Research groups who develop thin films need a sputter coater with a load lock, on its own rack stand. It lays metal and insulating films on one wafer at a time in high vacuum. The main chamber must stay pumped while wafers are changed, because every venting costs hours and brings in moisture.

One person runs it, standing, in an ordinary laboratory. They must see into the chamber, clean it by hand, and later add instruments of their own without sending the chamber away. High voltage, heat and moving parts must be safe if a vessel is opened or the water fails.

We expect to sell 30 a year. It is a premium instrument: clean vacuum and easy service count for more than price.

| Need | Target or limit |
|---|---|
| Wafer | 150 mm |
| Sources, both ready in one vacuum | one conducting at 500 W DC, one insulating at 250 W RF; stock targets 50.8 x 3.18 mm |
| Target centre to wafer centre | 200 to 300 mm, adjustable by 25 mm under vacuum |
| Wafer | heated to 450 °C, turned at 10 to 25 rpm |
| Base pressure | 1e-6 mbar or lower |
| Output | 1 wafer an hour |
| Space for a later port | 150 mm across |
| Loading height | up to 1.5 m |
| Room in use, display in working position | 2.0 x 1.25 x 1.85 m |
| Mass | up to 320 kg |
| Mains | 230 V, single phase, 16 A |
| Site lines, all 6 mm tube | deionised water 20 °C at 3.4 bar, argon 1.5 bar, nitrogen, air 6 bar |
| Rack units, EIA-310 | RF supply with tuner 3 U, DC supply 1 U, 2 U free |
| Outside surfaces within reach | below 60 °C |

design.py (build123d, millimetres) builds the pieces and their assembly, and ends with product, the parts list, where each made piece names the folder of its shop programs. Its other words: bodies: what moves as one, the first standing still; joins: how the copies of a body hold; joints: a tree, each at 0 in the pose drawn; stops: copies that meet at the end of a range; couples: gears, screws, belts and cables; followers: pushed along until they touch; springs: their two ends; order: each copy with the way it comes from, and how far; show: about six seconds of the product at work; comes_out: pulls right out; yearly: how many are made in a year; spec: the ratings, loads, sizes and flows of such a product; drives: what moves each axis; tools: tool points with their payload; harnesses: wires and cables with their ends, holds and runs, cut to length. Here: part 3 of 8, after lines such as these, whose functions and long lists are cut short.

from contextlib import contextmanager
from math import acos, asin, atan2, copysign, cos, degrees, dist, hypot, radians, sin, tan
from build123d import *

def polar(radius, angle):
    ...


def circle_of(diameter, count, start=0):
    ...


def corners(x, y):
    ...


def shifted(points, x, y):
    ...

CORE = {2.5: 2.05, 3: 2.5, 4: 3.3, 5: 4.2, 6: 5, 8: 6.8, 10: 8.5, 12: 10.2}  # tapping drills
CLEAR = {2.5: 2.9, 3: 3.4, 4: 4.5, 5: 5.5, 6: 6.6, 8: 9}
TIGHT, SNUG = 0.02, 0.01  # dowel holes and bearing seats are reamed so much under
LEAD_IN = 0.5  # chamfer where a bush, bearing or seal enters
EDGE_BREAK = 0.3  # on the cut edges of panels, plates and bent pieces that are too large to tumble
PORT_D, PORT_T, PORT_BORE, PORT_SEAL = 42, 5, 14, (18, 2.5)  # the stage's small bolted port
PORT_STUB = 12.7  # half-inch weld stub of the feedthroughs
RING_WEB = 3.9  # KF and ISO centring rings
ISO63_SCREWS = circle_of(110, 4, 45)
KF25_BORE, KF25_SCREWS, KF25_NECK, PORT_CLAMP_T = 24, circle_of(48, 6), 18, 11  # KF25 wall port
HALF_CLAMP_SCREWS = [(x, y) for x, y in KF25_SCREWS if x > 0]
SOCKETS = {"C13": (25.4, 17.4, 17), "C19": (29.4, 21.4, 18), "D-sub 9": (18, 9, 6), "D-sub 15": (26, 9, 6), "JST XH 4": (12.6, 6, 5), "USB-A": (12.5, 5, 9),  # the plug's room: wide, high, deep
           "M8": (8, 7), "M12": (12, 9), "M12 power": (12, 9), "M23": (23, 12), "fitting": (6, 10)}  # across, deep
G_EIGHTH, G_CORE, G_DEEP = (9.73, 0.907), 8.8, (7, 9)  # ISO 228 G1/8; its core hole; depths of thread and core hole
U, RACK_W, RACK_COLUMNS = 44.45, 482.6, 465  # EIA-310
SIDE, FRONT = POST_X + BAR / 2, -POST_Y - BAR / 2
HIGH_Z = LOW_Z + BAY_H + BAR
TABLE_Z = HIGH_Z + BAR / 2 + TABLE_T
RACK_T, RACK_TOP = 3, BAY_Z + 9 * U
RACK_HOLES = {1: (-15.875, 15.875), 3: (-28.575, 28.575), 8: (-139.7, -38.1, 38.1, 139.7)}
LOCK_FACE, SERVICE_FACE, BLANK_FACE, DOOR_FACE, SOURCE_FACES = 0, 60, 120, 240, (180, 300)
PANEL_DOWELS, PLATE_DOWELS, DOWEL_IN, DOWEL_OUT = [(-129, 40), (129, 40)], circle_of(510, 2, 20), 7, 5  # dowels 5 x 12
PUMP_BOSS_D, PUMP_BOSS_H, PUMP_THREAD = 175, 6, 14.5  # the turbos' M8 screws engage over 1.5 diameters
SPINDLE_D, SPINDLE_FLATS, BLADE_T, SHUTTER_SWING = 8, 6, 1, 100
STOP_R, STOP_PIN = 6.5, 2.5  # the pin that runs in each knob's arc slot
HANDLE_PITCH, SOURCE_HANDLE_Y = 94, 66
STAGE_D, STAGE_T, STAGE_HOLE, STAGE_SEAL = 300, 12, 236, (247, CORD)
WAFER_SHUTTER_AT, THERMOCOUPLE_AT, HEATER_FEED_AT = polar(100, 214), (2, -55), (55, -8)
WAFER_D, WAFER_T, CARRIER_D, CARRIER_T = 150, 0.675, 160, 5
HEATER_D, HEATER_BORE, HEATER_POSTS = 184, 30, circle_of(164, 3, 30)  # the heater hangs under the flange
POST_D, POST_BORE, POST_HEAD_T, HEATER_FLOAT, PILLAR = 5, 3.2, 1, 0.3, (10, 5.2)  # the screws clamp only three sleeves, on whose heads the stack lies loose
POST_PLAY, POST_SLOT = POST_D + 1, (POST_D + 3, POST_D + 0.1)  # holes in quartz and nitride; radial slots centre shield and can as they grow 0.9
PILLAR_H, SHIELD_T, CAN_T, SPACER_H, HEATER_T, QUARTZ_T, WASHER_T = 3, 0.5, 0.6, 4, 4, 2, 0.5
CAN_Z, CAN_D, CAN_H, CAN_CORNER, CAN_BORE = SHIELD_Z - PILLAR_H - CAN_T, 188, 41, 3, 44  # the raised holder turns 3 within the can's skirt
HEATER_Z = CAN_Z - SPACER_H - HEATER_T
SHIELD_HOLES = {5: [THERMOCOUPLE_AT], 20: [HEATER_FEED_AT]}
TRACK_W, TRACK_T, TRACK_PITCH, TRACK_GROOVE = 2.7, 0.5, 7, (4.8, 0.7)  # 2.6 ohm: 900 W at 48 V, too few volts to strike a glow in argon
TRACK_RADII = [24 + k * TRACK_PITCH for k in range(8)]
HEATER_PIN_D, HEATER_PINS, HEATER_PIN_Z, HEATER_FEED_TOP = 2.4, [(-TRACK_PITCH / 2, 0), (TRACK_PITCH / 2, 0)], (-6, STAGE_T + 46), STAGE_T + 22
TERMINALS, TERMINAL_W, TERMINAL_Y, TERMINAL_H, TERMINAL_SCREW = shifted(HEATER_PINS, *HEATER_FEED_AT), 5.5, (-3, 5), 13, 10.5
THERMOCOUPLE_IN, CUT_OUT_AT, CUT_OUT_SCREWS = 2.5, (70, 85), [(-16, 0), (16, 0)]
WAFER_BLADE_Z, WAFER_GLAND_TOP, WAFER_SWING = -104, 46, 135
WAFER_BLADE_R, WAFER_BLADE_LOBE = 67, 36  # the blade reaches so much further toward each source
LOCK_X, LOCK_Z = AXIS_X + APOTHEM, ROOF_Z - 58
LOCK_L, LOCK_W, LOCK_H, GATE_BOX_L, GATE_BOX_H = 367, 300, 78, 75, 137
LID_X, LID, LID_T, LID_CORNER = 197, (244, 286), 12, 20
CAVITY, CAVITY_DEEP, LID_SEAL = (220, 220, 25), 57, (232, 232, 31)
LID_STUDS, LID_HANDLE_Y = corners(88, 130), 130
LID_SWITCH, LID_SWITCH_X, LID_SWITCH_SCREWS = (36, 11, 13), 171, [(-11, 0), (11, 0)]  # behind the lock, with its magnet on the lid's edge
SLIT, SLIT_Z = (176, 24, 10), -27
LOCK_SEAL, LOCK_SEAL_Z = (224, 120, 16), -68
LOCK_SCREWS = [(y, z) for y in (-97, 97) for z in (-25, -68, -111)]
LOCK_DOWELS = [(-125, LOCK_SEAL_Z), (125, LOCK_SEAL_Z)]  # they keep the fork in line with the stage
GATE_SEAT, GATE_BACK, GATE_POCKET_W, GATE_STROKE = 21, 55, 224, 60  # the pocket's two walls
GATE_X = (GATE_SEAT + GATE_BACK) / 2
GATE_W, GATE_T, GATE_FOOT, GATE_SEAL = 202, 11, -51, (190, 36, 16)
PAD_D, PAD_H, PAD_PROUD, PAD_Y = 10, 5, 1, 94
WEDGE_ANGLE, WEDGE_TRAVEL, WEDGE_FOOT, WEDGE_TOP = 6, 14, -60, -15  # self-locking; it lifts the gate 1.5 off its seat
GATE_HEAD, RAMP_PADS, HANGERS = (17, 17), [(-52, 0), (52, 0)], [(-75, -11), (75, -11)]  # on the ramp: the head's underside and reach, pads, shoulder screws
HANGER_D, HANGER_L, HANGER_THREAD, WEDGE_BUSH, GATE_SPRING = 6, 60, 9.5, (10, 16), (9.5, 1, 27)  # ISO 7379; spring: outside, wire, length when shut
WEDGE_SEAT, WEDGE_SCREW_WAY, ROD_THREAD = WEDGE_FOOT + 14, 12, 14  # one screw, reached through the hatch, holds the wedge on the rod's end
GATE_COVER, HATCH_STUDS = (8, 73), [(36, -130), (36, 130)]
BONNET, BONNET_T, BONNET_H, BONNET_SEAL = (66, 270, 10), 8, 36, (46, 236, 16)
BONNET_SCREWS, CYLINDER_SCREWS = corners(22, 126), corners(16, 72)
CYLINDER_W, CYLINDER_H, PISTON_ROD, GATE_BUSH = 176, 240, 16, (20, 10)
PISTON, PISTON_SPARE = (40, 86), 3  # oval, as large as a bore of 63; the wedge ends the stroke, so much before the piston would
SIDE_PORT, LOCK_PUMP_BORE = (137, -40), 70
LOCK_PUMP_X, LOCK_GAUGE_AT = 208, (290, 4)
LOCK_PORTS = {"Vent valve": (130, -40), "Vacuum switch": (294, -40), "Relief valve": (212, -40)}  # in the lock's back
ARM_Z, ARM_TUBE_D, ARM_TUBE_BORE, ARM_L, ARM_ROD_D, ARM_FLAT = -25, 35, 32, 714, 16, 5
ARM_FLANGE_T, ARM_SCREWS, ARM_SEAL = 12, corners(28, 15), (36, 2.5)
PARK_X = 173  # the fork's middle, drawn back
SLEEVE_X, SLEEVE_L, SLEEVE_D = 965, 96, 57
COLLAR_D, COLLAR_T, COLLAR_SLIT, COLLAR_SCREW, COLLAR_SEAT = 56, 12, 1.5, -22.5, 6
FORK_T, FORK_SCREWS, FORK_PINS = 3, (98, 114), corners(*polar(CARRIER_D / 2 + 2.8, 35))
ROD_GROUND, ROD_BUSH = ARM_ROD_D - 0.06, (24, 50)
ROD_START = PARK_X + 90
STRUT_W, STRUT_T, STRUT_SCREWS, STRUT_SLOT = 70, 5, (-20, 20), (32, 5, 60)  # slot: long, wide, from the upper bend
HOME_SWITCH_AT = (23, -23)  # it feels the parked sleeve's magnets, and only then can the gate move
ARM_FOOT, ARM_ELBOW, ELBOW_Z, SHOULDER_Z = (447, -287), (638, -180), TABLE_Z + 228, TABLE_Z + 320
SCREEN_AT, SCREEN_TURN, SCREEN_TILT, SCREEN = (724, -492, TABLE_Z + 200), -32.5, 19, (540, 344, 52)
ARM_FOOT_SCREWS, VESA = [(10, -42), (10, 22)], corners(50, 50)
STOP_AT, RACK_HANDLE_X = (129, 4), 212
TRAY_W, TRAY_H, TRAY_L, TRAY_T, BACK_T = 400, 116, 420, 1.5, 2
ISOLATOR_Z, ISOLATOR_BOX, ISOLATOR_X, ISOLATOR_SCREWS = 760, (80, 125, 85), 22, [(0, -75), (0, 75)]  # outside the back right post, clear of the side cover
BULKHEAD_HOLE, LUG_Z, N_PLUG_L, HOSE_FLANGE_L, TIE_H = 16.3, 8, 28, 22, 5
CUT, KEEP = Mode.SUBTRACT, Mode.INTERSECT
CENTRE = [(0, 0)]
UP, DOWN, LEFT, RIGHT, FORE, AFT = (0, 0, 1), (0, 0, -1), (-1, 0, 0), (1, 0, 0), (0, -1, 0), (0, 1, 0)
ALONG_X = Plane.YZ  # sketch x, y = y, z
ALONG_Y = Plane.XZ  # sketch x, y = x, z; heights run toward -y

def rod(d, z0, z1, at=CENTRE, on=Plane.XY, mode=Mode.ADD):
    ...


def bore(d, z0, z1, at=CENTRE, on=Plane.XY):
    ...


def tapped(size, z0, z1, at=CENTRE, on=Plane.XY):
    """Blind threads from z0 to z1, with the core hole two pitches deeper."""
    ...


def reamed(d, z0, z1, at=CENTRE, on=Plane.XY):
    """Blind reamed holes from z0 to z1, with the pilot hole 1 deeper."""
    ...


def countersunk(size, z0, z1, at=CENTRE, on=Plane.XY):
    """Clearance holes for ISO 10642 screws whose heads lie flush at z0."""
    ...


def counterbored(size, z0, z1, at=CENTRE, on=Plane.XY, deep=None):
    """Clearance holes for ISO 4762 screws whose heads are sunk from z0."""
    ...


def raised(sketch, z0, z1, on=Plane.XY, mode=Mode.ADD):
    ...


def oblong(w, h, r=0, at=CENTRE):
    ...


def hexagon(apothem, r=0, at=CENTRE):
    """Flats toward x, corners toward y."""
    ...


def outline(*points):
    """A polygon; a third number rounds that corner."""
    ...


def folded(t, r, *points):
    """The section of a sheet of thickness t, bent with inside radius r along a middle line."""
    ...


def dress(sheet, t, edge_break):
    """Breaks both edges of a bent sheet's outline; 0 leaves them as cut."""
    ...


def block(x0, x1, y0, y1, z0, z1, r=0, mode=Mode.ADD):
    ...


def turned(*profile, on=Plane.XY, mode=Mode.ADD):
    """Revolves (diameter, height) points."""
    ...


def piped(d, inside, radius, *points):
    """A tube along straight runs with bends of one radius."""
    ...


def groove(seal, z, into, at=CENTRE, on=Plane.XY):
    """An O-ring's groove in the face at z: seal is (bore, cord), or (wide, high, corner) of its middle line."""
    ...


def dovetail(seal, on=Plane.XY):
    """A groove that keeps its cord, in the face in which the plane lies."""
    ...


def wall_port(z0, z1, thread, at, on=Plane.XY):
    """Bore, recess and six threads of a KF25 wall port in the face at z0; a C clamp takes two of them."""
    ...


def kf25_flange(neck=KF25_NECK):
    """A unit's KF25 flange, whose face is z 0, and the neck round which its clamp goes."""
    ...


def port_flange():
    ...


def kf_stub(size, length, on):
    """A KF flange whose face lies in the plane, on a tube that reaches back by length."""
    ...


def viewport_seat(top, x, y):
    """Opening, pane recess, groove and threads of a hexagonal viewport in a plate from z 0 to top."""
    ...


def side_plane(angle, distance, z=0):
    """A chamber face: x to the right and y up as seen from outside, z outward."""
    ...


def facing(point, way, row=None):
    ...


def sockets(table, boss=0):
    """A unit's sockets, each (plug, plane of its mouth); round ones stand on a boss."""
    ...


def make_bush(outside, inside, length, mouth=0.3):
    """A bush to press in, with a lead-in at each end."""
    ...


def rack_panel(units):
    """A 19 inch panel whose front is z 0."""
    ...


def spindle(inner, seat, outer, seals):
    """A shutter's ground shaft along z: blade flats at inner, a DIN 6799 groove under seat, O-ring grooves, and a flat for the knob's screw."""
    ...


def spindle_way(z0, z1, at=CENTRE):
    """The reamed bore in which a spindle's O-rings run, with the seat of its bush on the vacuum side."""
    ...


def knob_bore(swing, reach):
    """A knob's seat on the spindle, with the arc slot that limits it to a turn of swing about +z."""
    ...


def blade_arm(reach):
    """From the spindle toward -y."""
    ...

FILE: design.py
def make_carrier():
    with BuildPart() as carrier:
        turned((WAFER_D - 4, 0), (CARRIER_D, 0), (CARRIER_D, CARRIER_T), (WAFER_D + 0.8, CARRIER_T), (WAFER_D + 0.8, 1), (WAFER_D - 4, 1))  # pocket for a 150 mm wafer
    return carrier.part


def make_wafer():
    with BuildPart() as wafer:
        rod(WAFER_D, 0, WAFER_T)
        block(69.3, WAFER_D, -40, 40, 0, WAFER_T, mode=CUT)
    return wafer.part


def heater_track(width):
    """A meander of half rings: the inmost and the outmost cross to the other half, and one hairpin is left open for the terminals."""
    turns = [radius + TRACK_PITCH / 2 for radius in TRACK_RADII[:-1]]
    ends = [180, *[abs(180 * (k % 2) + degrees(asin(HEATER_FEED_AT[1] / radius))) for k, radius in enumerate(turns)], 180]
    with BuildLine() as middle:
        for side in (-1, 1):
            for radius, start, finish in zip(TRACK_RADII, ends, ends[1:]):
                ThreePointArc(*[polar(radius, side * angle) for angle in (start, 90, finish)])
            for radius, angle in zip(turns, ends[1:]):
                centre, sweep = polar(radius, side * angle), 90 if angle > 90 else -90
                if dist(centre, HEATER_FEED_AT) > TRACK_PITCH:
                    ThreePointArc(*shifted([polar(TRACK_PITCH / 2, side * (angle + k * sweep)) for k in range(3)], *centre))
    with BuildSketch() as track:
        SlotArc(middle.wire(), width)
    return track.sketch


def make_heater_element():
    with BuildPart() as element:
        raised(heater_track(TRACK_W), 0, TRACK_T)
        rod(TERMINAL_W, 0, TRACK_T, TERMINALS)
        bore(CLEAR[2.5], 0, TRACK_T, TERMINALS)
    return element.part


def make_heater_plate():
    """The element lies free to grow in its groove, on the quartz window."""
    width, depth = TRACK_GROOVE
    (x0, y), (x1, _), room = *TERMINALS, TERMINAL_W / 2 + 0.75
    with BuildPart() as plate:
        rod(HEATER_D, 0, HEATER_T)
        bore(HEATER_BORE, 0, HEATER_T)
        raised(heater_track(width), 0, depth, mode=CUT)
        block(x0 - room, x1 + room, y + TERMINAL_Y[0] - 1, y + TERMINAL_Y[1] + 1, 0, HEATER_T, 2, CUT)
        bore(POST_PLAY, 0, HEATER_T, HEATER_POSTS)
        bore(1.6, HEATER_T, HEATER_T - THERMOCOUPLE_IN, [THERMOCOUPLE_AT])
    return plate.part


QUARTZ_HOLES = {HEATER_BORE: CENTRE, POST_PLAY: HEATER_POSTS, 14: [HEATER_FEED_AT]}


def make_heater_window():
    """It carries the element and keeps the coating off it."""
    with BuildPart() as window:
        rod(HEATER_D, 0, QUARTZ_T)
        for d, at in QUARTZ_HOLES.items():
            bore(d, 0, QUARTZ_T, at)
    return window.part


def make_heater_terminal():
    """A set screw holds it on the feedthrough's pin; the element is screwed under it."""
    with BuildPart() as terminal:
        block(-TERMINAL_W / 2, TERMINAL_W / 2, *TERMINAL_Y, 0, TERMINAL_H, 1)
        tapped(2.5, 0, 5.5)
        bore(CORE[2.5], 0, TERMINAL_H)
        bore(HEATER_PIN_D + 0.2, TERMINAL_H, TERMINAL_H - 5)
        bore(2.5, 0, -TERMINAL_Y[1], [(0, TERMINAL_SCREW)], ALONG_Y)
    return terminal.part


def make_heater_sleeve():
    """z 0 stands on the flange."""
    seat = HEATER_Z - QUARTZ_T
    with BuildPart() as sleeve:
        turned((POST_BORE, 0), (POST_BORE, seat - POST_HEAD_T), (PILLAR[0], seat - POST_HEAD_T), (PILLAR[0], seat), (POST_D, seat), (POST_D, 0))
    return sleeve.part


def post_slots(t):
    with BuildSketch() as slots:
        for x, y in HEATER_POSTS:
            with Locations((x, y)):
                SlotOverall(*POST_SLOT, rotation=degrees(atan2(y, x)))
    raised(slots.sketch, 0, t, mode=CUT)


def make_heat_shield():
    with BuildPart() as shield:
        rod(CAN_D, 0, SHIELD_T)
        for d, at in {CAN_BORE: CENTRE, **SHIELD_HOLES}.items():
            bore(d, 0, SHIELD_T, at)
        post_slots(SHIELD_T)
    return shield.part


def make_heater_can():
    """The inner of the two radiation shields, spun; z 0 is its inside."""
    outside = CAN_D + 2 * CAN_T
    with BuildPart() as can:
        turned((CAN_BORE, 0), (CAN_D, 0, CAN_CORNER), (CAN_D, -CAN_H), (outside, -CAN_H), (outside, CAN_T, CAN_CORNER + CAN_T), (CAN_BORE, CAN_T))
        for d, at in SHIELD_HOLES.items():
            bore(d, 0, CAN_T, at)
        post_slots(CAN_T)
    return can.part


THERMOCOUPLE_PORTS = {"signal": ("M8 3", facing((0, 0, 51), UP, RIGHT))}
HEATER_PLUG_TAIL = facing((0, 12, 4), AFT, RIGHT)
CUT_OUT_TABS = [facing((0, side * 12, 9), (0, side, 0), RIGHT) for side in (1, -1)]


def make_port_flange():
    with BuildPart() as flange:
        port_flange()
        bore(PORT_STUB + 0.1, 0, PORT_T)
    return flange.part


def make_thermocouple_feedthrough():
    with BuildPart() as feed:
        rod(PORT_STUB, 0, PORT_T)
        turned((0, PORT_T), (15, PORT_T), (15, 46), (11, 46), (11, 51), (0, 51))
        rod(1.5, HEATER_Z + HEATER_T - THERMOCOUPLE_IN - STAGE_T, 0)
        sockets(THERMOCOUPLE_PORTS)
    return feed.part


def make_heater_feedthrough():
    with BuildPart() as feed:
        rod(PORT_STUB, 0, PORT_T)
        rod(18, PORT_T, HEATER_FEED_TOP - STAGE_T)
        rod(HEATER_PIN_D, *[z - STAGE_T for z in HEATER_PIN_Z], HEATER_PINS)
    return feed.part


def make_heater_plug():
    """z 0 meets the ends of the pins; its shroud covers them down to the feedthrough's body."""
    shroud = HEATER_FEED_TOP - HEATER_PIN_Z[1]
    with BuildPart() as plug:
        raised(oblong(14, 7, 3), shroud, 8)
        bore(HEATER_PIN_D + 0.4, shroud, -9, HEATER_PINS)
        raised(oblong(12, 7, 3, [(0, HEATER_PLUG_TAIL.origin.Z)]), 0, -HEATER_PLUG_TAIL.origin.Y, ALONG_Y)
        bore(HEATER_PIN_D - TIGHT, -9, 0, HEATER_PINS)
    return plug.part


def make_cut_out():
    """It opens both of the heater's leads if the flange overheats, whatever the relay does."""
    with BuildPart() as switch:
        raised(oblong(40, 10, 4), 0, 1)
        raised(oblong(24, 24, 3), 0, 15)
        rod(4, 15, 18)
        bore(CLEAR[3], 0, 1, CUT_OUT_SCREWS)
    return switch.part


WAFER_SPINDLE_SEALS = (30, 38)
WAFER_BLADE_TURN = degrees(atan2(WAFER_SHUTTER_AT[1], WAFER_SHUTTER_AT[0])) - 90


def make_wafer_gland():
    top = WAFER_GLAND_TOP - STAGE_T
    with BuildPart() as gland:
        port_flange()
        rod(18, PORT_T, top)
        spindle_way(0, top)
        reamed(STOP_PIN - TIGHT, top, top - 3, [polar(STOP_R, WAFER_BLADE_TURN)])
    return gland.part


def make_wafer_spindle():
    with BuildPart() as shaft:
        spindle(WAFER_BLADE_Z, STAGE_T, WAFER_GLAND_TOP + 17, WAFER_SPINDLE_SEALS)
    return shaft.part


def make_wafer_knob():
    with BuildPart() as knob:
        turned((0, 0), (20, 0), (27, 4), (27, 7), (24, 8), (24, 36), (23, 36), (23, 37.3), (24, 37.3), (24, 42), (19, 46), (0, 46))
        knob_bore(WAFER_SWING, 12)
    return knob.part

def make_wafer_blade():
    """Shut, it hides the wafer from both targets at every lift from the handover up; open, it lies behind the left source's beam."""
    reach = hypot(*WAFER_SHUTTER_AT)
    with BuildSketch() as shade:
        add(outline(*shifted(CENTRE + [polar(WAFER_BLADE_LOBE, angle - WAFER_BLADE_TURN) for angle in SOURCE_FACES], 0, -reach)))
        offset(amount=WAFER_BLADE_R)
    with BuildPart() as blade:
        raised(shade.sketch, -BLADE_T, 0)
        blade_arm(reach)
    return blade.part


# ================================================================ load lock and gate
RAMP = Plane((GATE_SEAT + GATE_T, 0, SLIT_Z), x_dir=AFT, z_dir=(cos(radians(WEDGE_ANGLE)), 0, -sin(radians(WEDGE_ANGLE))))  # the gate's back; y runs up it
UP_RAMP = Plane(RAMP.origin, x_dir=AFT, z_dir=RAMP.y_dir)
GATE_FACE = Plane((GATE_SEAT, 0, SLIT_Z), x_dir=FORE, z_dir=LEFT)
BACK_PADS, STOP_PADS = [(-PAD_Y, SLIT_Z), (PAD_Y, SLIT_Z)], [(GATE_X, -PAD_Y), (GATE_X, PAD_Y)]
SPRING_SEAT, HANGER_SEAT = GATE_HEAD[0] - GATE_SPRING[2], GATE_HEAD[0] - HANGER_L + WEDGE_TRAVEL
GATE_WAY_X = GATE_X - WEDGE_TRAVEL * sin(radians(WEDGE_ANGLE)) / 2  # the wedge's screw passes the gate at either end of its travel
GATE_WAY_Z = SLIT_Z - 8
GATE_POCKET = (GATE_BACK - GATE_SEAT, GATE_POCKET_W, 8.5, [(GATE_X, 0)])
BONNET_RECESS = (BONNET[0] + 0.4, BONNET[1] + 0.4, BONNET[2], [(GATE_X, 0)])
CYLINDER_TOP = -GATE_BOX_H - BONNET_H
ROD_SEALS, ROD_GROOVE = (-8, -22), (PISTON_ROD + 4.1, 3.3)


def make_lock_body():
    with BuildPart() as body:
        raised(outline((0, 0), (LOCK_L, 0), (LOCK_L, -LOCK_H), (GATE_BOX_L, -LOCK_H, 3), (GATE_BOX_L, -GATE_BOX_H), (0, -GATE_BOX_H)), -LOCK_W / 2, LOCK_W / 2, ALONG_Y)
        # the carrier's room and its lid
        raised(oblong(*CAVITY, [(LID_X, 0)]), 0, -CAVITY_DEEP, mode=CUT)
        groove(LID_SEAL, 0, -1, [(LID_X, 0)])
        tapped(5, 0, -10, shifted(LID_STUDS, LID_X, 0) + HATCH_STUDS)
        # toward the chamber
        raised(oblong(*SLIT, [(0, SLIT_Z)]), 0, LID_X, ALONG_X, CUT)
        groove(LOCK_SEAL, 0, 1, [(0, LOCK_SEAL_Z)], ALONG_X)
        tapped(6, 0, 14.5, LOCK_SCREWS, ALONG_X)
        reamed(5 - TIGHT, 0, DOWEL_IN, LOCK_DOWELS, ALONG_X)
        # the gate's pocket, between cover and bonnet; its wall toward the chamber is the seat
        raised(oblong(*GATE_POCKET), -GATE_BOX_H, 0, mode=CUT)
        groove(BONNET_SEAL, 0, -1, [(GATE_X, 0)])
        raised(oblong(*BONNET_RECESS), -GATE_BOX_H, BONNET_T - GATE_BOX_H, mode=CUT)
        tapped(6, BONNET_T - GATE_BOX_H, BONNET_T + 13.5 - GATE_BOX_H, shifted(BONNET_SCREWS, GATE_X, 0))
        # the spare port in front; vent valve, vacuum switch, relief valve and lid switch behind
        wall_port(LOCK_W / 2, 0, 10.5, [SIDE_PORT], ALONG_Y)
        wall_port(-LOCK_W / 2, 0, 10.5, list(LOCK_PORTS.values()), ALONG_Y)
        tapped(4, -LOCK_W / 2, 8.5 - LOCK_W / 2, shifted(LID_SWITCH_SCREWS, LID_SWITCH_X, -LID_T / 2), ALONG_Y)
        # ISO 63 pump port and gauge
        bore(LOCK_PUMP_BORE, -LOCK_H, -CAVITY_DEEP, [(LOCK_PUMP_X, 0)])
        tapped(8, -LOCK_H, PUMP_THREAD - LOCK_H, shifted(ISO63_SCREWS, LOCK_PUMP_X, 0))
        wall_port(-LOCK_H, -CAVITY_DEEP, 10.5, [LOCK_GAUGE_AT])
        # the transfer arm
        bore(20, LID_X, LOCK_L, [(0, ARM_Z)], ALONG_X)
        bore(ROD_BUSH[0], LOCK_L - ROD_BUSH[1], LOCK_L, [(0, ARM_Z)], ALONG_X)
        groove(ARM_SEAL, LOCK_L, -1, [(0, ARM_Z)], ALONG_X)
        tapped(5, LOCK_L, LOCK_L - 10, shifted(ARM_SCREWS, 0, ARM_Z), ALONG_X)
    return body.part


def make_lock_lid():
    with BuildPart() as lid:
        raised(oblong(*LID), 0, LID_T)
        chamfer(lid.edges().filter_by(Axis.Z), LID_CORNER)
        viewport_seat(LID_T, 0, 0)
        bore(6, 0, LID_T, LID_STUDS)
        tapped(5, LID_T, LID_T - 7.5, corners(HANDLE_PITCH / 2, LID_HANDLE_Y))
        tapped(4, -LID[1] / 2, 8.5 - LID[1] / 2, shifted(LID_SWITCH_SCREWS, LID_SWITCH_X - LID_X, LID_T / 2), ALONG_Y)
    return lid.part


def make_lid_switch():
    """Switch and magnet alike."""
    long, wide, high = LID_SWITCH
    with BuildPart() as switch:
        raised(oblong(long, wide, 2), 0, high)
        bore(CLEAR[4], 0, high, LID_SWITCH_SCREWS)
    return switch.part


def make_gate_cover():
    with BuildPart() as cover:
        block(*GATE_COVER, -LID[1] / 2, LID[1] / 2, 0, LID_T, 3)
        bore(CLEAR[5], 0, LID_T, HATCH_STUDS)
    return cover.part


def make_gate():
    """It rises clear of the seat until its pads meet the cover; only then does the wedge press it straight onto the seat."""
    under, reach = GATE_HEAD
    with BuildPart() as gate:
        block(GATE_SEAT, GATE_BACK, -GATE_W / 2, GATE_W / 2, GATE_FOOT, -PAD_PROUD)
        split(bisect_by=RAMP.offset(reach), keep=Keep.BOTTOM)
        raised(oblong(GATE_W, HANGER_L, 0, [(0, under - HANGER_L / 2)]), 0, reach, RAMP, CUT)
        dovetail(GATE_SEAL, GATE_FACE)
        bore(PAD_D, 0, -PAD_H, STOP_PADS)
        bore(5, under, 2 * under, HANGERS, UP_RAMP)
        bore(WEDGE_SCREW_WAY, 0, GATE_WAY_Z, [(GATE_WAY_X, 0)])
    return gate.part


def make_gate_wedge():
    """It stands on the piston rod and carries the gate on two springs; two shoulder screws draw the gate back and down.
    It finds its line in the pocket before its screw is tightened; with that screw out, it lifts through the hatch with the gate."""
    half = WEDGE_SCREW_WAY / 2
    with BuildPart() as wedge:
        block(GATE_SEAT, GATE_BACK - PAD_PROUD, -GATE_W / 2, GATE_W / 2, WEDGE_FOOT, WEDGE_TOP)
        split(bisect_by=RAMP.offset(PAD_PROUD))
        bore(PAD_D, 0, PAD_H, RAMP_PADS, RAMP)
        bore(PAD_D, GATE_BACK, GATE_BACK - PAD_H, BACK_PADS, ALONG_X)
        bore(WEDGE_BUSH[0], GATE_HEAD[0], SPRING_SEAT - WEDGE_BUSH[1], HANGERS, UP_RAMP)
        bore(CLEAR[HANGER_D], SPRING_SEAT, HANGER_SEAT, HANGERS, UP_RAMP)
        bore(12, HANGER_SEAT, HANGER_SEAT - WEDGE_TRAVEL, HANGERS, UP_RAMP)
        block(GATE_SEAT, GATE_X + half, -half, half, WEDGE_SEAT, WEDGE_TOP, half - 0.5, CUT)
        bore(CLEAR[6], WEDGE_FOOT, WEDGE_SEAT, [(GATE_X, 0)])
    return wedge.part


def make_gate_bonnet():
    with BuildPart() as bonnet:
        raised(oblong(*BONNET), 0, BONNET_T)
        raised(oblong(BONNET[0], 210, 3), -BONNET_H, 0)
        groove(BONNET_SEAL, BONNET_T, -1)
        bore(PISTON_ROD + 0.2, -BONNET_H, BONNET_T)
        bore(GATE_BUSH[0], BONNET_T, BONNET_T - GATE_BUSH[1])
        turned((0, -BONNET_H), (PISTON_ROD + 2.2, -BONNET_H), (PISTON_ROD + 0.2, 1 - BONNET_H), (0, 1 - BONNET_H), mode=CUT)
        bore(3, 0, -BONNET[0] / 2, [(0, sum(ROD_SEALS) / 2)], ALONG_X)  # leak-test port between the rod's seals
        for z in ROD_SEALS:
            bore(ROD_GROOVE[0], z - ROD_GROOVE[1] / 2, z + ROD_GROOVE[1] / 2)
        countersunk(6, 0, BONNET_T, BONNET_SCREWS)
        tapped(6, -BONNET_H, 13 - BONNET_H, CYLINDER_SCREWS)
    return bonnet.part


CYLINDER_PORTS = {name: facing((26, y, 8 - CYLINDER_H), RIGHT) for name, y in (("open", 50), ("shut", 30))}  # G1/8
REED_SWITCHES = [(-12, CYLINDER_W / 2, -70), (12, CYLINDER_W / 2, -70 - GATE_STROKE)]
REED_MOUTH, REED_FOOT, REED_LIP, REED_FLOOR, REED_SCREW = 5, 6.4, 1, 5, 8  # the cylinder's T-slots, and the switch's screw


def make_reed_switch():
    """Its set screw jacks it against the lips of the cylinder's slot; the lead is at the lower end."""
    with BuildPart() as switch:
        raised(oblong(REED_MOUTH - 0.2, 24), -2, REED_LIP, ALONG_Y)
        raised(oblong(REED_FOOT - 0.2, 24), REED_LIP, REED_FLOOR - 0.4, ALONG_Y)
        bore(2.5, -2, REED_FLOOR, [(0, REED_SCREW)], ALONG_Y)
    return switch.part


def make_gate_cylinder():
    with BuildPart() as cylinder:
        raised(oblong(52, CYLINDER_W, 3), -CYLINDER_H, 0)
        for w, top in ((REED_MOUTH, 0), (REED_FOOT, REED_LIP)):
            raised(oblong(w, REED_FLOOR - top, 0, corners(12, (CYLINDER_W - REED_FLOOR - top) / 2)), -CYLINDER_H, 0, mode=CUT)
        counterbored(6, -CYLINDER_H, 0, CYLINDER_SCREWS, deep=CYLINDER_H - 14)
        for mouth in CYLINDER_PORTS.values():
            bore(G_EIGHTH[0], 0, -8, on=mouth)
        bore(PISTON_ROD + 0.1, 0, -60)
        raised(oblong(PISTON[0] + 0.1, PISTON[1] + 0.1, 19), PISTON_SPARE - 60, -80 - GATE_STROKE, mode=CUT)
    return cylinder.part


def make_gate_piston():
    top = WEDGE_FOOT - CYLINDER_TOP
    with BuildPart() as piston:
        raised(oblong(*PISTON, 19), -80, -60)
        turned((0, -60), (PISTON_ROD, -60), (PISTON_ROD, top - 2), (PISTON_ROD - 1, top), (0, top))
        tapped(6, top, top - ROD_THREAD)
    return piston.part


def make_port_blank():
    with BuildPart() as blank:
        kf25_flange(6)
    return blank.part


def clamp_ring():
    """Its cone bears on the back of a KF25 flange while its rim is still clear of the wall."""
    turned((40.4, 0.3), (64, 0.3), (64, PORT_CLAMP_T, 1.5), (28, PORT_CLAMP_T), (28, RING_WEB + 3 + 6 * tan(radians(15))), (40, RING_WEB + 3), (40.4, RING_WEB + 3))


def make_bulkhead_clamp():
    with BuildPart() as half:
        clamp_ring()
        split(bisect_by=Plane.YZ.offset(0.5))
        bore(CLEAR[5], 0, PORT_CLAMP_T, HALF_CLAMP_SCREWS)
    return half.part


def make_port_clamp():
    with BuildPart() as clamp:
        clamp_ring()
        block(-14, 14, 0, 40, 0, PORT_CLAMP_T, mode=CUT)
        bore(CLEAR[5], 0, PORT_CLAMP_T, KF25_SCREWS[::3])
    return clamp.part


def make_wall_claw():
    """ISO-K single claw; the flange lies toward -x."""
    under = RING_WEB + 12
    with BuildPart() as claw:
        raised(outline((5, 0), (9, 0), (9, 22), (-14, 22), (-14, under), (5, under)), -8, 8, ALONG_Y)
        bore(CLEAR[8], 0, 22)
    return claw.part


LOCK_FORELINE = facing((0, 68, -48), AFT, UP)
LOCK_TURBO_PORTS = {"drive": ("M12 power 4", facing((*polar(46, 48), -73), (*polar(1, 48), 0)))}
LOCK_GAUGE_PORTS = {"signal": ("M8 3", facing((88, 0, 38), RIGHT))}
VENT_PORTS = {"gas": ("fitting", facing((0, -24, 25), FORE)), "coil": ("M8 3", facing((0, -22, 46), FORE))}


def make_lock_turbo():
    """It hangs from its ISO-K 63 inlet at z 0."""
    fins = [point for z in (-46, -54, -62, -70) for point in ((74, z), (69, z), (69, z - 3), (74, z - 3))]
    with BuildPart() as pump:
        turned((0, -20), (66, -20), (66, -4.5), (70, -4.5), (70, 0), (95, 0), (95, -12), (74, -12), *fins, (74, -108), (77, -108), (77, -143, 3), (0, -143))
        rod(10, -150, -143, circle_of(60, 3, 110))
        kf_stub(16, 34, LOCK_FORELINE)
        sockets(LOCK_TURBO_PORTS, 12)
        rod(14, 30, 46, [(0, -116)], side_plane(232, 0))
    return pump.part


def make_lock_turbo_drive():
    with BuildPart() as drive:
        block(-14, 40, -94, -46, -146, -50, 2)
        raised(oblong(19, 19, 2, [(12, -63)]), 94, 95, ALONG_Y)
    return drive.part


def make_lock_turbo_plate():
    with BuildPart() as plate:
        block(-14, 31, -46, -38.5, -146, -52)
    return plate.part


def make_lock_turbo_fan():
    with BuildPart() as fan:
        block(-14, 40, 38.5, 58, -140, -86, 2)
        bore(48, -58, -52, [(13, -113)], ALONG_Y)
    return fan.part


def make_lock_turbo_valve():
    with BuildPart() as valve:
        turned((0, 37), (10, 37), (10, 60), (16, 60), (16, 93), (11, 93), (11, 116), (9, 116), (12, 119), (12, 125), (8, 127), (8, 132), (0, 132))
        rod(14, 72, 94, [(0, 14)])
    return valve.part


def make_lock_gauge():
    with BuildPart() as elbow:
        kf25_flange(6)
        bore(16, 0, 6)
        piped(19, 16, 24, (0, 0, 6), (0, 0, 38), (34, 0, 38))
        rod(30, 34, 80, [(0, 38)], ALONG_X)
        sockets(LOCK_GAUGE_PORTS, 9)
    return elbow.part


def make_vent_valve():
    with BuildPart() as valve:
        kf25_flange()
        raised(oblong(22, 26, 3), KF25_NECK, 58)
        sockets(VENT_PORTS, 17)
        bore(4, 0, 22)
    return valve.part


def make_relief_valve():
    """Its sprung plate lifts at 0.035 bar over the air outside, and passes all that a vent valve lets in."""
    with BuildPart() as valve:
        kf25_flange()
        turned((0, KF25_NECK), (34, KF25_NECK), (34, 44, 2), (0, 44))
        bore(20, 0, 22)
        bore(28, 25, 41)
        bore(6, 41, 44, circle_of(18, 6))
    return valve.part


# ================================================================ transfer arm (z along the tube, from the lock's chamber face; y up)
ARM_END = LOCK_L + ARM_L
TUBE_START, TUBE_END = LOCK_L + ARM_FLANGE_T - 5, ARM_END - 8
SLUG_X, SLUG_L, SLIDER_L, ARM_MAGNET_L, POLE_L = SLEEVE_X + 13, 70, 10, 20, 10
ROD_FLAT_END = SLUG_X - 20
SLEEVE_BUSH_L, THUMB_X = (SLEEVE_L - 2 * ARM_MAGNET_L - POLE_L) / 2, 12
POLE_SCREWS = [side_plane(angle, 25, SLEEVE_L / 2) for angle in (100, 160)]


def make_arm_flange():
    with BuildPart() as flange:
        raised(oblong(72, 48, 8), 0, ARM_FLANGE_T)
        bore(ARM_TUBE_BORE, 0, ARM_FLANGE_T)
        bore(ARM_TUBE_D + 0.1, ARM_FLANGE_T, TUBE_START - LOCK_L)
        bore(CLEAR[5], 0, ARM_FLANGE_T, ARM_SCREWS)
    return flange.part


def make_tube_plug():
    with BuildPart() as plug:
        turned((0, -14), (ARM_TUBE_BORE - 0.1, -14), (ARM_TUBE_BORE - 0.1, 0), (ARM_TUBE_D, 0), (ARM_TUBE_D, 4), (0, 4))
        tapped(8, 4, -8)
    return plug.part


def make_tube_cap():
    """The sleeve's back stop."""
    start = SLEEVE_X + SLEEVE_L - ARM_END
    with BuildPart() as cap:
        turned((ARM_TUBE_D + 0.1, start), (46, start), (46, 0), (CLEAR[8], 0), (CLEAR[8], -4), (ARM_TUBE_D + 0.1, -4))
    return cap.part


def make_transfer_rod():
    end = SLUG_X + SLUG_L - 0.3
    with BuildPart() as bar:
        turned((0, ROD_START), (ROD_GROUND - 2, ROD_START), (ROD_GROUND, ROD_START + 1), (ROD_GROUND, SLUG_X), (11.95, SLUG_X), (11.95, end), (0, end))
        block(-9, 9, -ARM_FLAT, -9, ROD_START, ROD_FLAT_END, mode=CUT)
        counterbored(4, -ARM_ROD_D / 2, ARM_FLAT, [(0, PARK_X + x) for x in FORK_SCREWS], ALONG_Y)
        tapped(6, end, end - 13)
    return bar.part


def make_rod_bush():
    """Its flat keeps the fork level; the tube is pumped through the three flutes."""
    d, length = ROD_BUSH
    with BuildSketch() as way:
        Circle(ARM_ROD_D / 2 + 0.02)
        with Locations((0, -ARM_FLAT - 5.04)):
            Rectangle(20, 10, mode=CUT)
        with Locations(*[polar(7.2, angle) for angle in (90, 218, 322)]):
            Circle(2.25)
    with BuildPart() as bush:
        turned((0, 0), (d - LEAD_IN, 0), (d + 0.05, 2 * LEAD_IN), (d + 0.05, length), (20, length), (20, 18), (0, 18))
        raised(way.sketch, 0, length, mode=CUT)
    return bush.part


def make_fork():
    with BuildPart() as fork:
        raised(outline((-73, -54, 4), (74, -54, 10), (96, -10, 10), (124, -10, 3), (124, 10, 3), (96, 10, 10), (74, 54, 10), (-73, 54, 4),
                       (-73, 41, 4), (64, 41, 15), (64, -41, 15), (-73, -41, 4)), -FORK_T, 0)
        bore(4, -FORK_T, 0, [(x, 0) for x in FORK_SCREWS])
        bore(3, -FORK_T, 0, FORK_PINS)
    return fork.part


def make_fork_pin():
    """Four cones centre the carrier on the fork and keep it there."""
    with BuildPart() as pin:
        turned((0, 0.2 - FORK_T), (2.7, 0.2 - FORK_T), (3.03, 0.6 - FORK_T), (3.03, 0), (5, 0), (5, 1), (2, 3.5), (0, 3.5))
    return pin.part


def make_arm_sleeve():
    with BuildPart() as sleeve:
        turned((50, 0), (SLEEVE_D - 3, 0), (SLEEVE_D, 1.5), (SLEEVE_D, 20), (SLEEVE_D - 2, 21), (SLEEVE_D - 2, SLEEVE_L - 1), (SLEEVE_D - 4, SLEEVE_L), (50, SLEEVE_L))
        bore(4, 0, -30, [(0, THUMB_X)], ALONG_Y)
        for seat in POLE_SCREWS:
            bore(2.5, -1, 4, on=seat)
    return sleeve.part


def make_sleeve_bush():
    with BuildPart() as bush:
        add(make_bush(50.08, ARM_TUBE_D + 0.2, SLEEVE_BUSH_L))
        bore(CLEAR[4], 0, -30, [(0, THUMB_X)], ALONG_Y)
    return bush.part


def make_thumb_screw():
    with BuildPart() as screw:
        turned((0, 0), (4, 0), (4, 13), (8, 13), (8, 16), (15, 16), (15, 22, 1), (0, 22))
    return screw.part


def make_stop_collar():
    screw = [(COLLAR_SCREW, COLLAR_T / 2)]
    with BuildPart() as collar:
        turned((ARM_TUBE_D, 0), (COLLAR_D - 2, 0), (COLLAR_D, 1), (COLLAR_D, COLLAR_T - 1), (COLLAR_D - 2, COLLAR_T), (ARM_TUBE_D, COLLAR_T))
        block(0, -COLLAR_D, -COLLAR_SLIT / 2, COLLAR_SLIT / 2, 0, COLLAR_T, mode=CUT)
        raised(oblong(16, 8, 3.5, shifted(screw, -4, 0)), -COLLAR_D, -COLLAR_SEAT, ALONG_Y, CUT)
        bore(CLEAR[4], -COLLAR_SEAT, 0, screw, ALONG_Y)
        bore(4, 0, COLLAR_D, screw, ALONG_Y)
    return collar.part


STRUT_BENDS = (SIDE - LOCK_X + STRUT_T / 2, HIGH_Z - LOCK_Z + 36), (ARM_END + STRUT_T / 2, ARM_Z - 48)
HOME_SWITCH_L, HOME_SWITCH_X = 40, ARM_END - 24


def make_arm_strut(edge_break=EDGE_BREAK):
    """In the lock's coordinates: from the stand's top rail up to the tube's end."""
    (near, _), (far, _), rail = *STRUT_BENDS, HIGH_Z - LOCK_Z
    low, high = rail - 16, ARM_Z + 42
    foot, knee = (Vector(x, 0, z) for x, z in STRUT_BENDS)
    with BuildSketch() as slot:
        with Locations((-STRUT_SLOT[2], 0)):
            SlotOverall(*STRUT_SLOT[:2])
    with BuildPart() as strut:
        raised(folded(STRUT_T, 8, (near, low), *STRUT_BENDS, (far, high)), -STRUT_W / 2, STRUT_W / 2, ALONG_Y)
        raised(oblong(STRUT_W, high - low, 14, [(0, (low + high) / 2)]), 0, far + STRUT_T, ALONG_X, KEEP)
        bore(CLEAR[8], ARM_END, ARM_END + STRUT_T, shifted([(0, 0), HOME_SWITCH_AT], 0, ARM_Z), ALONG_X)
        bore(CLEAR[6], near - STRUT_T, near + STRUT_T, [(y, rail) for y in STRUT_SCREWS], ALONG_X)
        raised(slot.sketch, -STRUT_T, STRUT_T, Plane(knee, x_dir=knee - foot, z_dir=(knee - foot).cross(Vector(AFT))), CUT)
        dress(strut, STRUT_T, edge_break)
    return strut.part


# ================================================================ display
SCREEN_PLACE = Pos(SCREEN_AT) * Rot(Z=SCREEN_TURN) * Rot(X=90 - SCREEN_TILT)
WRIST = (SCREEN_PLACE * Pos(0, 0, -SCREEN[2] - 60)).position


def reach_between(a, b):
    return hypot(b[0] - a[0], b[1] - a[1]), degrees(atan2(b[1] - a[1], b[0] - a[0]))


LOWER_L, LOWER_TURN = reach_between(ARM_FOOT, ARM_ELBOW)
UPPER_L, UPPER_TURN = reach_between(ARM_ELBOW, tuple(WRIST))
ARM_BOSS_H = 52


def make_display_base():
    with BuildPart() as base:
        block(-35, 52, -62, 36, 0, 19, 7)
        fillet(base.edges().group_by(Axis.Z)[-1], 2)
        raised(outline((-31, -30, 28), (27, -30, 28), (27, 32, 5), (-31, 32, 5)), 19, ARM_BOSS_H)
        fillet(base.edges().group_by(Axis.Z)[-1], 2)
        rod(22, ARM_BOSS_H, ARM_BOSS_H + 35)
        raised(oblong(14, 7, 0, [(-15, 9), (33, 9)]), 62, 56, ALONG_Y, CUT)  # USB sockets
        bore(8, 0, 16, ARM_FOOT_SCREWS)
    return base.part


def make_display_lower_arm():
    top = ELBOW_Z - TABLE_Z
    with BuildSketch() as plan:
        SlotCenterPoint((LOWER_L / 2, 0), (LOWER_L, 0), 39)
    with BuildPart() as arm:
        raised(outline((-20, 76), (18, 76), (18, 98, 12), (LOWER_L - 14, top - 36, 30), (LOWER_L + 20, top - 34), (LOWER_L + 20, top),
                       (LOWER_L - 18, top, 30), (-20, 108)), -20, 20, ALONG_Y)
        raised(plan.sketch, 0, top, mode=KEEP)
        turned((0, ARM_BOSS_H), (35, ARM_BOSS_H), (37, 76), (0, 76))
        bore(22.1, ARM_BOSS_H, ARM_BOSS_H + 35)
        bore(6, 14, 20, [(0, 72)], side_plane(190, 0))
        rod(16, top, top + 22, [(LOWER_L, 0)])
    return arm.part


def make_display_upper_arm():
    """From the elbow's seat: knuckle, gas-spring link and wrist."""
    start, end = Vector(0, 0, SHOULDER_Z - ELBOW_Z), Vector(UPPER_L, 0, WRIST.Z + 42 - ELBOW_Z)
    along = Plane(start, x_dir=(0, 1, 0), z_dir=end - start)
    with BuildPart() as arm:
        turned((0, 0), (27, 0), (27, 28, 2), (0, 28))
        raised(outline((-12, 28), (12, 28), (14, start.Z), (-6, start.Z)), -9, 9, ALONG_Y)
        raised(oblong(34, 42, 9), -34, (end - start).length - 8, along)
        rod(30, end.Z - 26, end.Z + 18, [(UPPER_L, 0)])
        rod(12, end.Z - 58, end.Z - 26, [(UPPER_L, 0)])
        bore(16.1, 0, 22)
    return arm.part


def make_display_head():
    """In the screen's coordinates, with a VESA 100 plate."""
    back = -SCREEN[2]
    wrist = Plane(SCREEN_PLACE.inverse() * Pos(WRIST))
    with BuildPart() as head:
        raised(oblong(116, 116, 8), back, back - 3)
        block(-12, 12, -10, 10, back - 3, back - 52)
        rod(28, -16, 16, on=wrist)
        bore(12.1, -16, 16, on=wrist)
        bore(CLEAR[4], back, back - 3, VESA)
    return head.part


COMPUTER_PORTS = {name: (plug, facing((130, y, -SCREEN[2]), DOWN, RIGHT)) for name, plug, y in (("mains", "C13", -40), ("usb", "USB-A", 0))}


def make_computer():
    w, h, deep = SCREEN
    with BuildPart() as computer:
        raised(oblong(w, h, 4), -16, 0)
        loft([oblong(w - 8, h - 8, 8).moved(Pos(0, 0, -16)), oblong(w - 130, h - 110, 30).moved(Pos(0, -20, -deep))])
        block(-w / 2, w / 2, 30 - h / 2, 33 - h / 2, -6, 0, mode=CUT)  # above the speaker bar
        raised(oblong(w - 12, 294, 0, [(0, h / 2 - 152)]), -1, 0, mode=CUT)
        block(-32, 32, h / 2 - 2, h / 2 + 22, -16, -4, 1.5)  # camera
        rod(8, h / 2, h / 2 + 2, [(w / 2 - 42, -8)], ALONG_Y)  # power button
        bore(6, -4, -5, [(0, h / 2 + 14)])
        bore(4, -deep, 10 - deep, VESA)
        sockets(COMPUTER_PORTS)
    return computer.part


def make_tile(w, h, t, r=0):
    with BuildPart() as tile:
        raised(oblong(w, h, r), 0, t)
    return tile.part


# ================================================================ rack units (x from the bay's middle, y up, z 0 the front)
GENERATOR_X, MATCH_X, MATCH_Y = (-224, -19), (16, 218), (-38, 48)
GENERATOR_H, DC_H = 3 * U - 0.8, 43
GENERATOR_SCREWS, MATCH_SCREWS = ([(x, y) for y in RACK_HOLES[3]] for x in (-9, 6))
RACK_HANDLE_SCREWS = corners(RACK_HANDLE_X, 44)
TRAY_SCREWS = [(TRAY_H / 2 - 9, -RACK_T - z) for z in (40, TRAY_L - 40)]
GENERATOR_PORTS = {"mains": ("C13", facing((-50, -30, -380), DOWN, RIGHT)), "interlock": ("D-sub 9", facing((-125, 20, -380), DOWN, RIGHT))}
CONTROLLER_PORTS = {"mains": ("C13", facing((185, 5, -230), DOWN, RIGHT)), "tuner": ("D-sub 15", facing((50, 5, -230), DOWN, RIGHT))}
DC_PORTS = {"mains": ("C13", facing((170, 0, -433), DOWN, RIGHT)), "interlock": ("D-sub 9", facing((-100, 0, -433), DOWN, RIGHT))}
GENERATOR_JACK, DC_JACK = facing((-200, -20, -380), DOWN), facing((-180, 0, -433), DOWN)

FLOOR_Y, BACK_Y, BACK_Z = -TRAY_H / 2 - TRAY_T, RACK_T + TRAY_L, TRAY_H / 2 + TRAY_T
DIN_RAIL_Y, DIN_RAIL_SCREWS, WAY_PITCH = 165, (-176, -35, 180), 6.2
DIN_UNITS = {"Stepper driver": (-150, 25, 100, 85), "Control supply": (-85, 65, 125, 105), "Heater relay": (-5, 22.5, 90, 100), "Contactor": (36, 45, 77, 90),
             "Terminal block": (134, 16 * WAY_PITCH, 55, 48)}  # x, wide, long, high
BACK_SCREWS = shifted(corners(TRAY_W / 2 - 9, 42), 0, BACK_Z)
BOARD, BOARD_T, BOARD_CORNER, BOARD_AT, STANDOFF_H = (232, 120), 1.6, 3, (-65, BACK_Y - 60.5), 10
BOARD_HOLES = [(x, y) for x in (-110, -36, 36, 110) for y in (-54, 34)]
FLOOR_THREADS = [(x, DIN_RAIL_Y) for x in DIN_RAIL_SCREWS] + shifted(BOARD_HOLES, *BOARD_AT)
BOARD_PLUGS = {"J2": (-85, 57, 18), "J3": (-31, 43, 18), "J4": (12, 35, 18), "J5": (41, 15, 15), "J6": (66, 25, 20), "J7": (96, 25, 20)}  # x on the board; window
# Interlocks: +24F, stop button, RUN, the chamber's vacuum switch, VACUUM; from there flow and conductivity switches, WATER;
# and the lock's vacuum switch, lid switch, LID, home switch, HOME
# VACUUM also holds in a relay on the board, which feeds the stepper driver's +24M
BOARD_NETS = {ref: nets.split() for ref, nets in {  # from pin 1
    "J1": "+24V GND",
    "J2": "+24F GAUGE1 +24F GAUGE2 +24F QUARTZ +24F VACUUM +24F +24F RUN +24F TC+ GND GND GND INDEX GND LID IS_SHUT IS_OPEN VENT1 VENT2 VACUUM TC-",
    "J3": "+24F GAS_SET VACUUM HOME OPEN RUN FORE1 VACUUM GND GAS_READ WATER SHUT GAS1 FORE2 GAS2",
    "J4": "RF_A - LID DC_A - RF_B - HOME DC_B",
    "J6": "+24T1 GND START1 SPEED1",
    "J7": "+24T2 GND START2 SPEED2",
    "J8": "+24F RUN RUN POWER WATER HEAT",
    "J9": "+24M GND +5V STEP",
    "J10": "+24F GND",
}.items()}
BOARD_PLUG_Z = STANDOFF_H + BOARD_T + 6
MAINS_SOCKETS = {"Mains inlet": ("C19", (152, 26), 1), "Switched outlets": ("C13", (90, 59), 4), "Computer outlet": ("C13", (30, 95), 1)}  # IEC 60320: plug, place, ways
OUTLET_PITCH, MAINS_SCREWS = 24, [(-22, 0), (22, 0)]
BACK_FITTINGS = {"Panel socket": (-150, 75), "Heater socket": (30, 58), "Outlet fuse": (138, 82), "Control fuse": (166, 82)}  # each on an M16 nut
EARTH_STUDS_AT, FUSE_HOLDER_L = [(118, 14), (58, 45), (-8, 75)], 35
FAN_AT, FAN_SCREWS = (-80, 78), corners(25, 25)


def make_control_panel():
    with BuildPart() as panel:
        rack_panel(3)
        bore(22.3, -RACK_T, 0, [STOP_AT])
        bore(CLEAR[5], -RACK_T, 0, RACK_HANDLE_SCREWS)
    return panel.part


def make_rack_handle():
    with BuildPart() as handle:
        raised(outline((-50, 0), (-50, 40, 8), (50, 40, 8), (50, 0), (38, 0), (38, 30, 4), (-38, 30, 4), (-38, 0)), -6, 6, ALONG_X)
        bore(5, 0, 10, [(0, -44), (0, 44)])
    return handle.part


def make_control_wall():
    """Either side of the control chassis; a handle's screws hold its ear."""
    x, front, back = (TRAY_W - TRAY_T) / 2, -RACK_T - TRAY_T / 2, TRAY_T / 2 - BACK_Y
    with BuildPart() as wall:
        raised(folded(TRAY_T, TRAY_T, (x - 15, back), (x, back), (x, front), (222, front)), -TRAY_H / 2, TRAY_H / 2, ALONG_Y)
        bore(CLEAR[5], 0, -10, RACK_HANDLE_SCREWS)
        bore(3, 0, TRAY_W / 2, [(side * y, z) for y, z in TRAY_SCREWS for side in (-1, 1)], ALONG_X)
        bore(3, -BACK_Y, TRAY_T - BACK_Y, shifted(BACK_SCREWS, 0, -BACK_Z))
    return wall.part


def mains_socket_body(plug, ways):
    return SOCKETS[plug][0] + 4, SOCKETS[plug][1] + 4 + (ways - 1) * OUTLET_PITCH


def make_control_back():
    """x as on the front, y up from the chassis's floor; z 0 is its inside."""
    with BuildSketch() as grille:
        with Locations(FAN_AT):
            for row in range(-4, 5):
                with Locations((0, 6 * row)):
                    SlotOverall(2 * round((28 ** 2 - (6 * row) ** 2) ** 0.5), 3.6)
    with BuildPart() as back:
        raised(oblong(TRAY_W, TRAY_H, 2, [(0, BACK_Z)]), -BACK_T, 0)
        raised(grille.sketch, -BACK_T, 0, mode=CUT)
        bore(CLEAR[4], -BACK_T, 0, shifted(FAN_SCREWS, *FAN_AT))
        bore(CLEAR[3], -BACK_T, 0, BACK_SCREWS)
        for x, *window in BOARD_PLUGS.values():
            raised(oblong(*window, 1, [(BOARD_AT[0] + x, BOARD_PLUG_Z)]), -BACK_T, 0, mode=CUT)
        for plug, at, ways in MAINS_SOCKETS.values():
            raised(oblong(*[size + 0.6 for size in mains_socket_body(plug, ways)], 1, [at]), -BACK_T, 0, mode=CUT)
            bore(3, -BACK_T, 0, shifted(MAINS_SCREWS, *at))
        bore(BULKHEAD_HOLE, -BACK_T, 0, list(BACK_FITTINGS.values()))
        bore(CLEAR[6], -BACK_T, 0, EARTH_STUDS_AT)
    return back.part


def make_control_board():
    with BuildPart() as board:
        raised(oblong(*BOARD, BOARD_CORNER), 0, BOARD_T)
        bore(3.2, 0, BOARD_T, BOARD_HOLES)
    return board.part

def make_standoff():
    with BuildPart() as standoff:
        raised(hexagon(2.75), 0, STANDOFF_H)
        rod(3, -4, 0)
        bore(3, STANDOFF_H, STANDOFF_H - 7)
    return standoff.part


def mains_ports(piece):
    plug, _, ways = MAINS_SOCKETS[piece]
    return {k + 1: (plug, facing((0, (k - (ways - 1) / 2) * OUTLET_PITCH, 3), UP, RIGHT)) for k in range(ways)}


def make_mains_socket(piece):
    """Its flange lies on z 0; the ways of one block are bussed to three tabs."""
    plug, _, ways = MAINS_SOCKETS[piece]
    w, h = mains_socket_body(plug, ways)
    with BuildPart() as socket:
        raised(oblong(w, h, 1), -20, 0)
        raised(oblong(w + 4, h + 4, 2), 0, 3)
        raised(oblong(52, 12, 5), 0, 3)
        bore(CLEAR[3], 0, 3, MAINS_SCREWS)
        sockets(mains_ports(piece))
    return socket.part


ISOLATOR_GLANDS = {"in": facing((ISOLATOR_X, -ISOLATOR_BOX[1] / 2 - 20, 30), FORE, RIGHT), "out": facing((ISOLATOR_X + 20, 45, -20), DOWN, RIGHT)}


def make_isolator():
    """Its two ears lie on the post's slot, which runs along y."""
    wide, long, high = ISOLATOR_BOX
    with BuildPart() as switch:
        raised(oblong(wide, long, 6, [(ISOLATOR_X, 0)]), 0, high)
        raised(oblong(22, long + 48, 6), 0, 4)
        for gland in ISOLATOR_GLANDS.values():
            raised(hexagon(10), 0, -20, gland)
        bore(CLEAR[6], 0, 4, ISOLATOR_SCREWS)
        bore(6.1, high, high - 15, [(ISOLATOR_X, 0)])
    return switch.part


def make_isolator_knob():
    with BuildPart() as knob:
        turned((0, -14), (6, -14), (6, 0), (48, 0), (48, 8, 1.5), (0, 8))
        raised(oblong(12, 56, 5), 8, 28)
        bore(7, -6, 6, [(18, 18)], ALONG_X)  # for a padlock
    return knob.part


def make_fuse_holder():
    """Its collar lies on z 0."""
    with BuildPart() as holder:
        turned((0, -FUSE_HOLDER_L), (14.5, -FUSE_HOLDER_L), (14.5, -14), (16, -14), (16, 0), (20, 0), (20, 3), (15, 3), (15, 12, 1), (0, 12))
        block(-0.6, 0.6, -5, 5, 10.5, 12, mode=CUT)
    return holder.part


def make_fan():
    with BuildPart() as fan:
        raised(oblong(60, 60, 4), 0, 25)
        bore(57, 0, 25)
        rod(26, 1, 24)
        for k in range(7):
            raised(oblong(1, 20), 12, 28.6, Plane(Pos(0, 0, 12.5) * Rot(Z=k * 360 / 7) * Rot(X=45) * ALONG_X.location))
        bore(4, 0, 25, FAN_SCREWS)
    return fan.part


def make_earth_stud():
    """Its collar bites into the bare face at z 0; the lug lies between collar and nut."""
    with BuildPart() as stud:
        rod(6, -9, 19)
        raised(hexagon(5), 0, LUG_Z)
        raised(hexagon(5), LUG_Z + 1.2, LUG_Z + 7)
    return stud.part


PANEL_PORTS = {"front": ("M12 4", Plane.XY.offset(13))}


def make_panel_socket():
    """M12 socket with a potted lead; its collar lies on z 0."""
    with BuildPart() as socket:
        rod(16, -14, 13)
        raised(hexagon(9.5), 0, 3)
        sockets(PANEL_PORTS)
    return socket.part


def make_control_cover():
    """Lid and floor alike."""
    x, y = (TRAY_W + TRAY_T) / 2, TRAY_H / 2 + 1.5 * TRAY_T
    with BuildPart() as cover:
        raised(folded(TRAY_T, TRAY_T, (-x, y - 19), (-x, y), (x, y), (x, y - 19)), -RACK_T - 6, -RACK_T - TRAY_L)
        bore(CLEAR[3], -TRAY_W, TRAY_W, TRAY_SCREWS, ALONG_X)
        bore(3, 0, -TRAY_H, [(-x, -y) for x, y in FLOOR_THREADS], ALONG_Y)
        raised(oblong(4, 26, 1.9, [(k * 12, -32) for k in range(-14, 15)]), 0, -TRAY_H, ALONG_Y, CUT)
    return cover.part
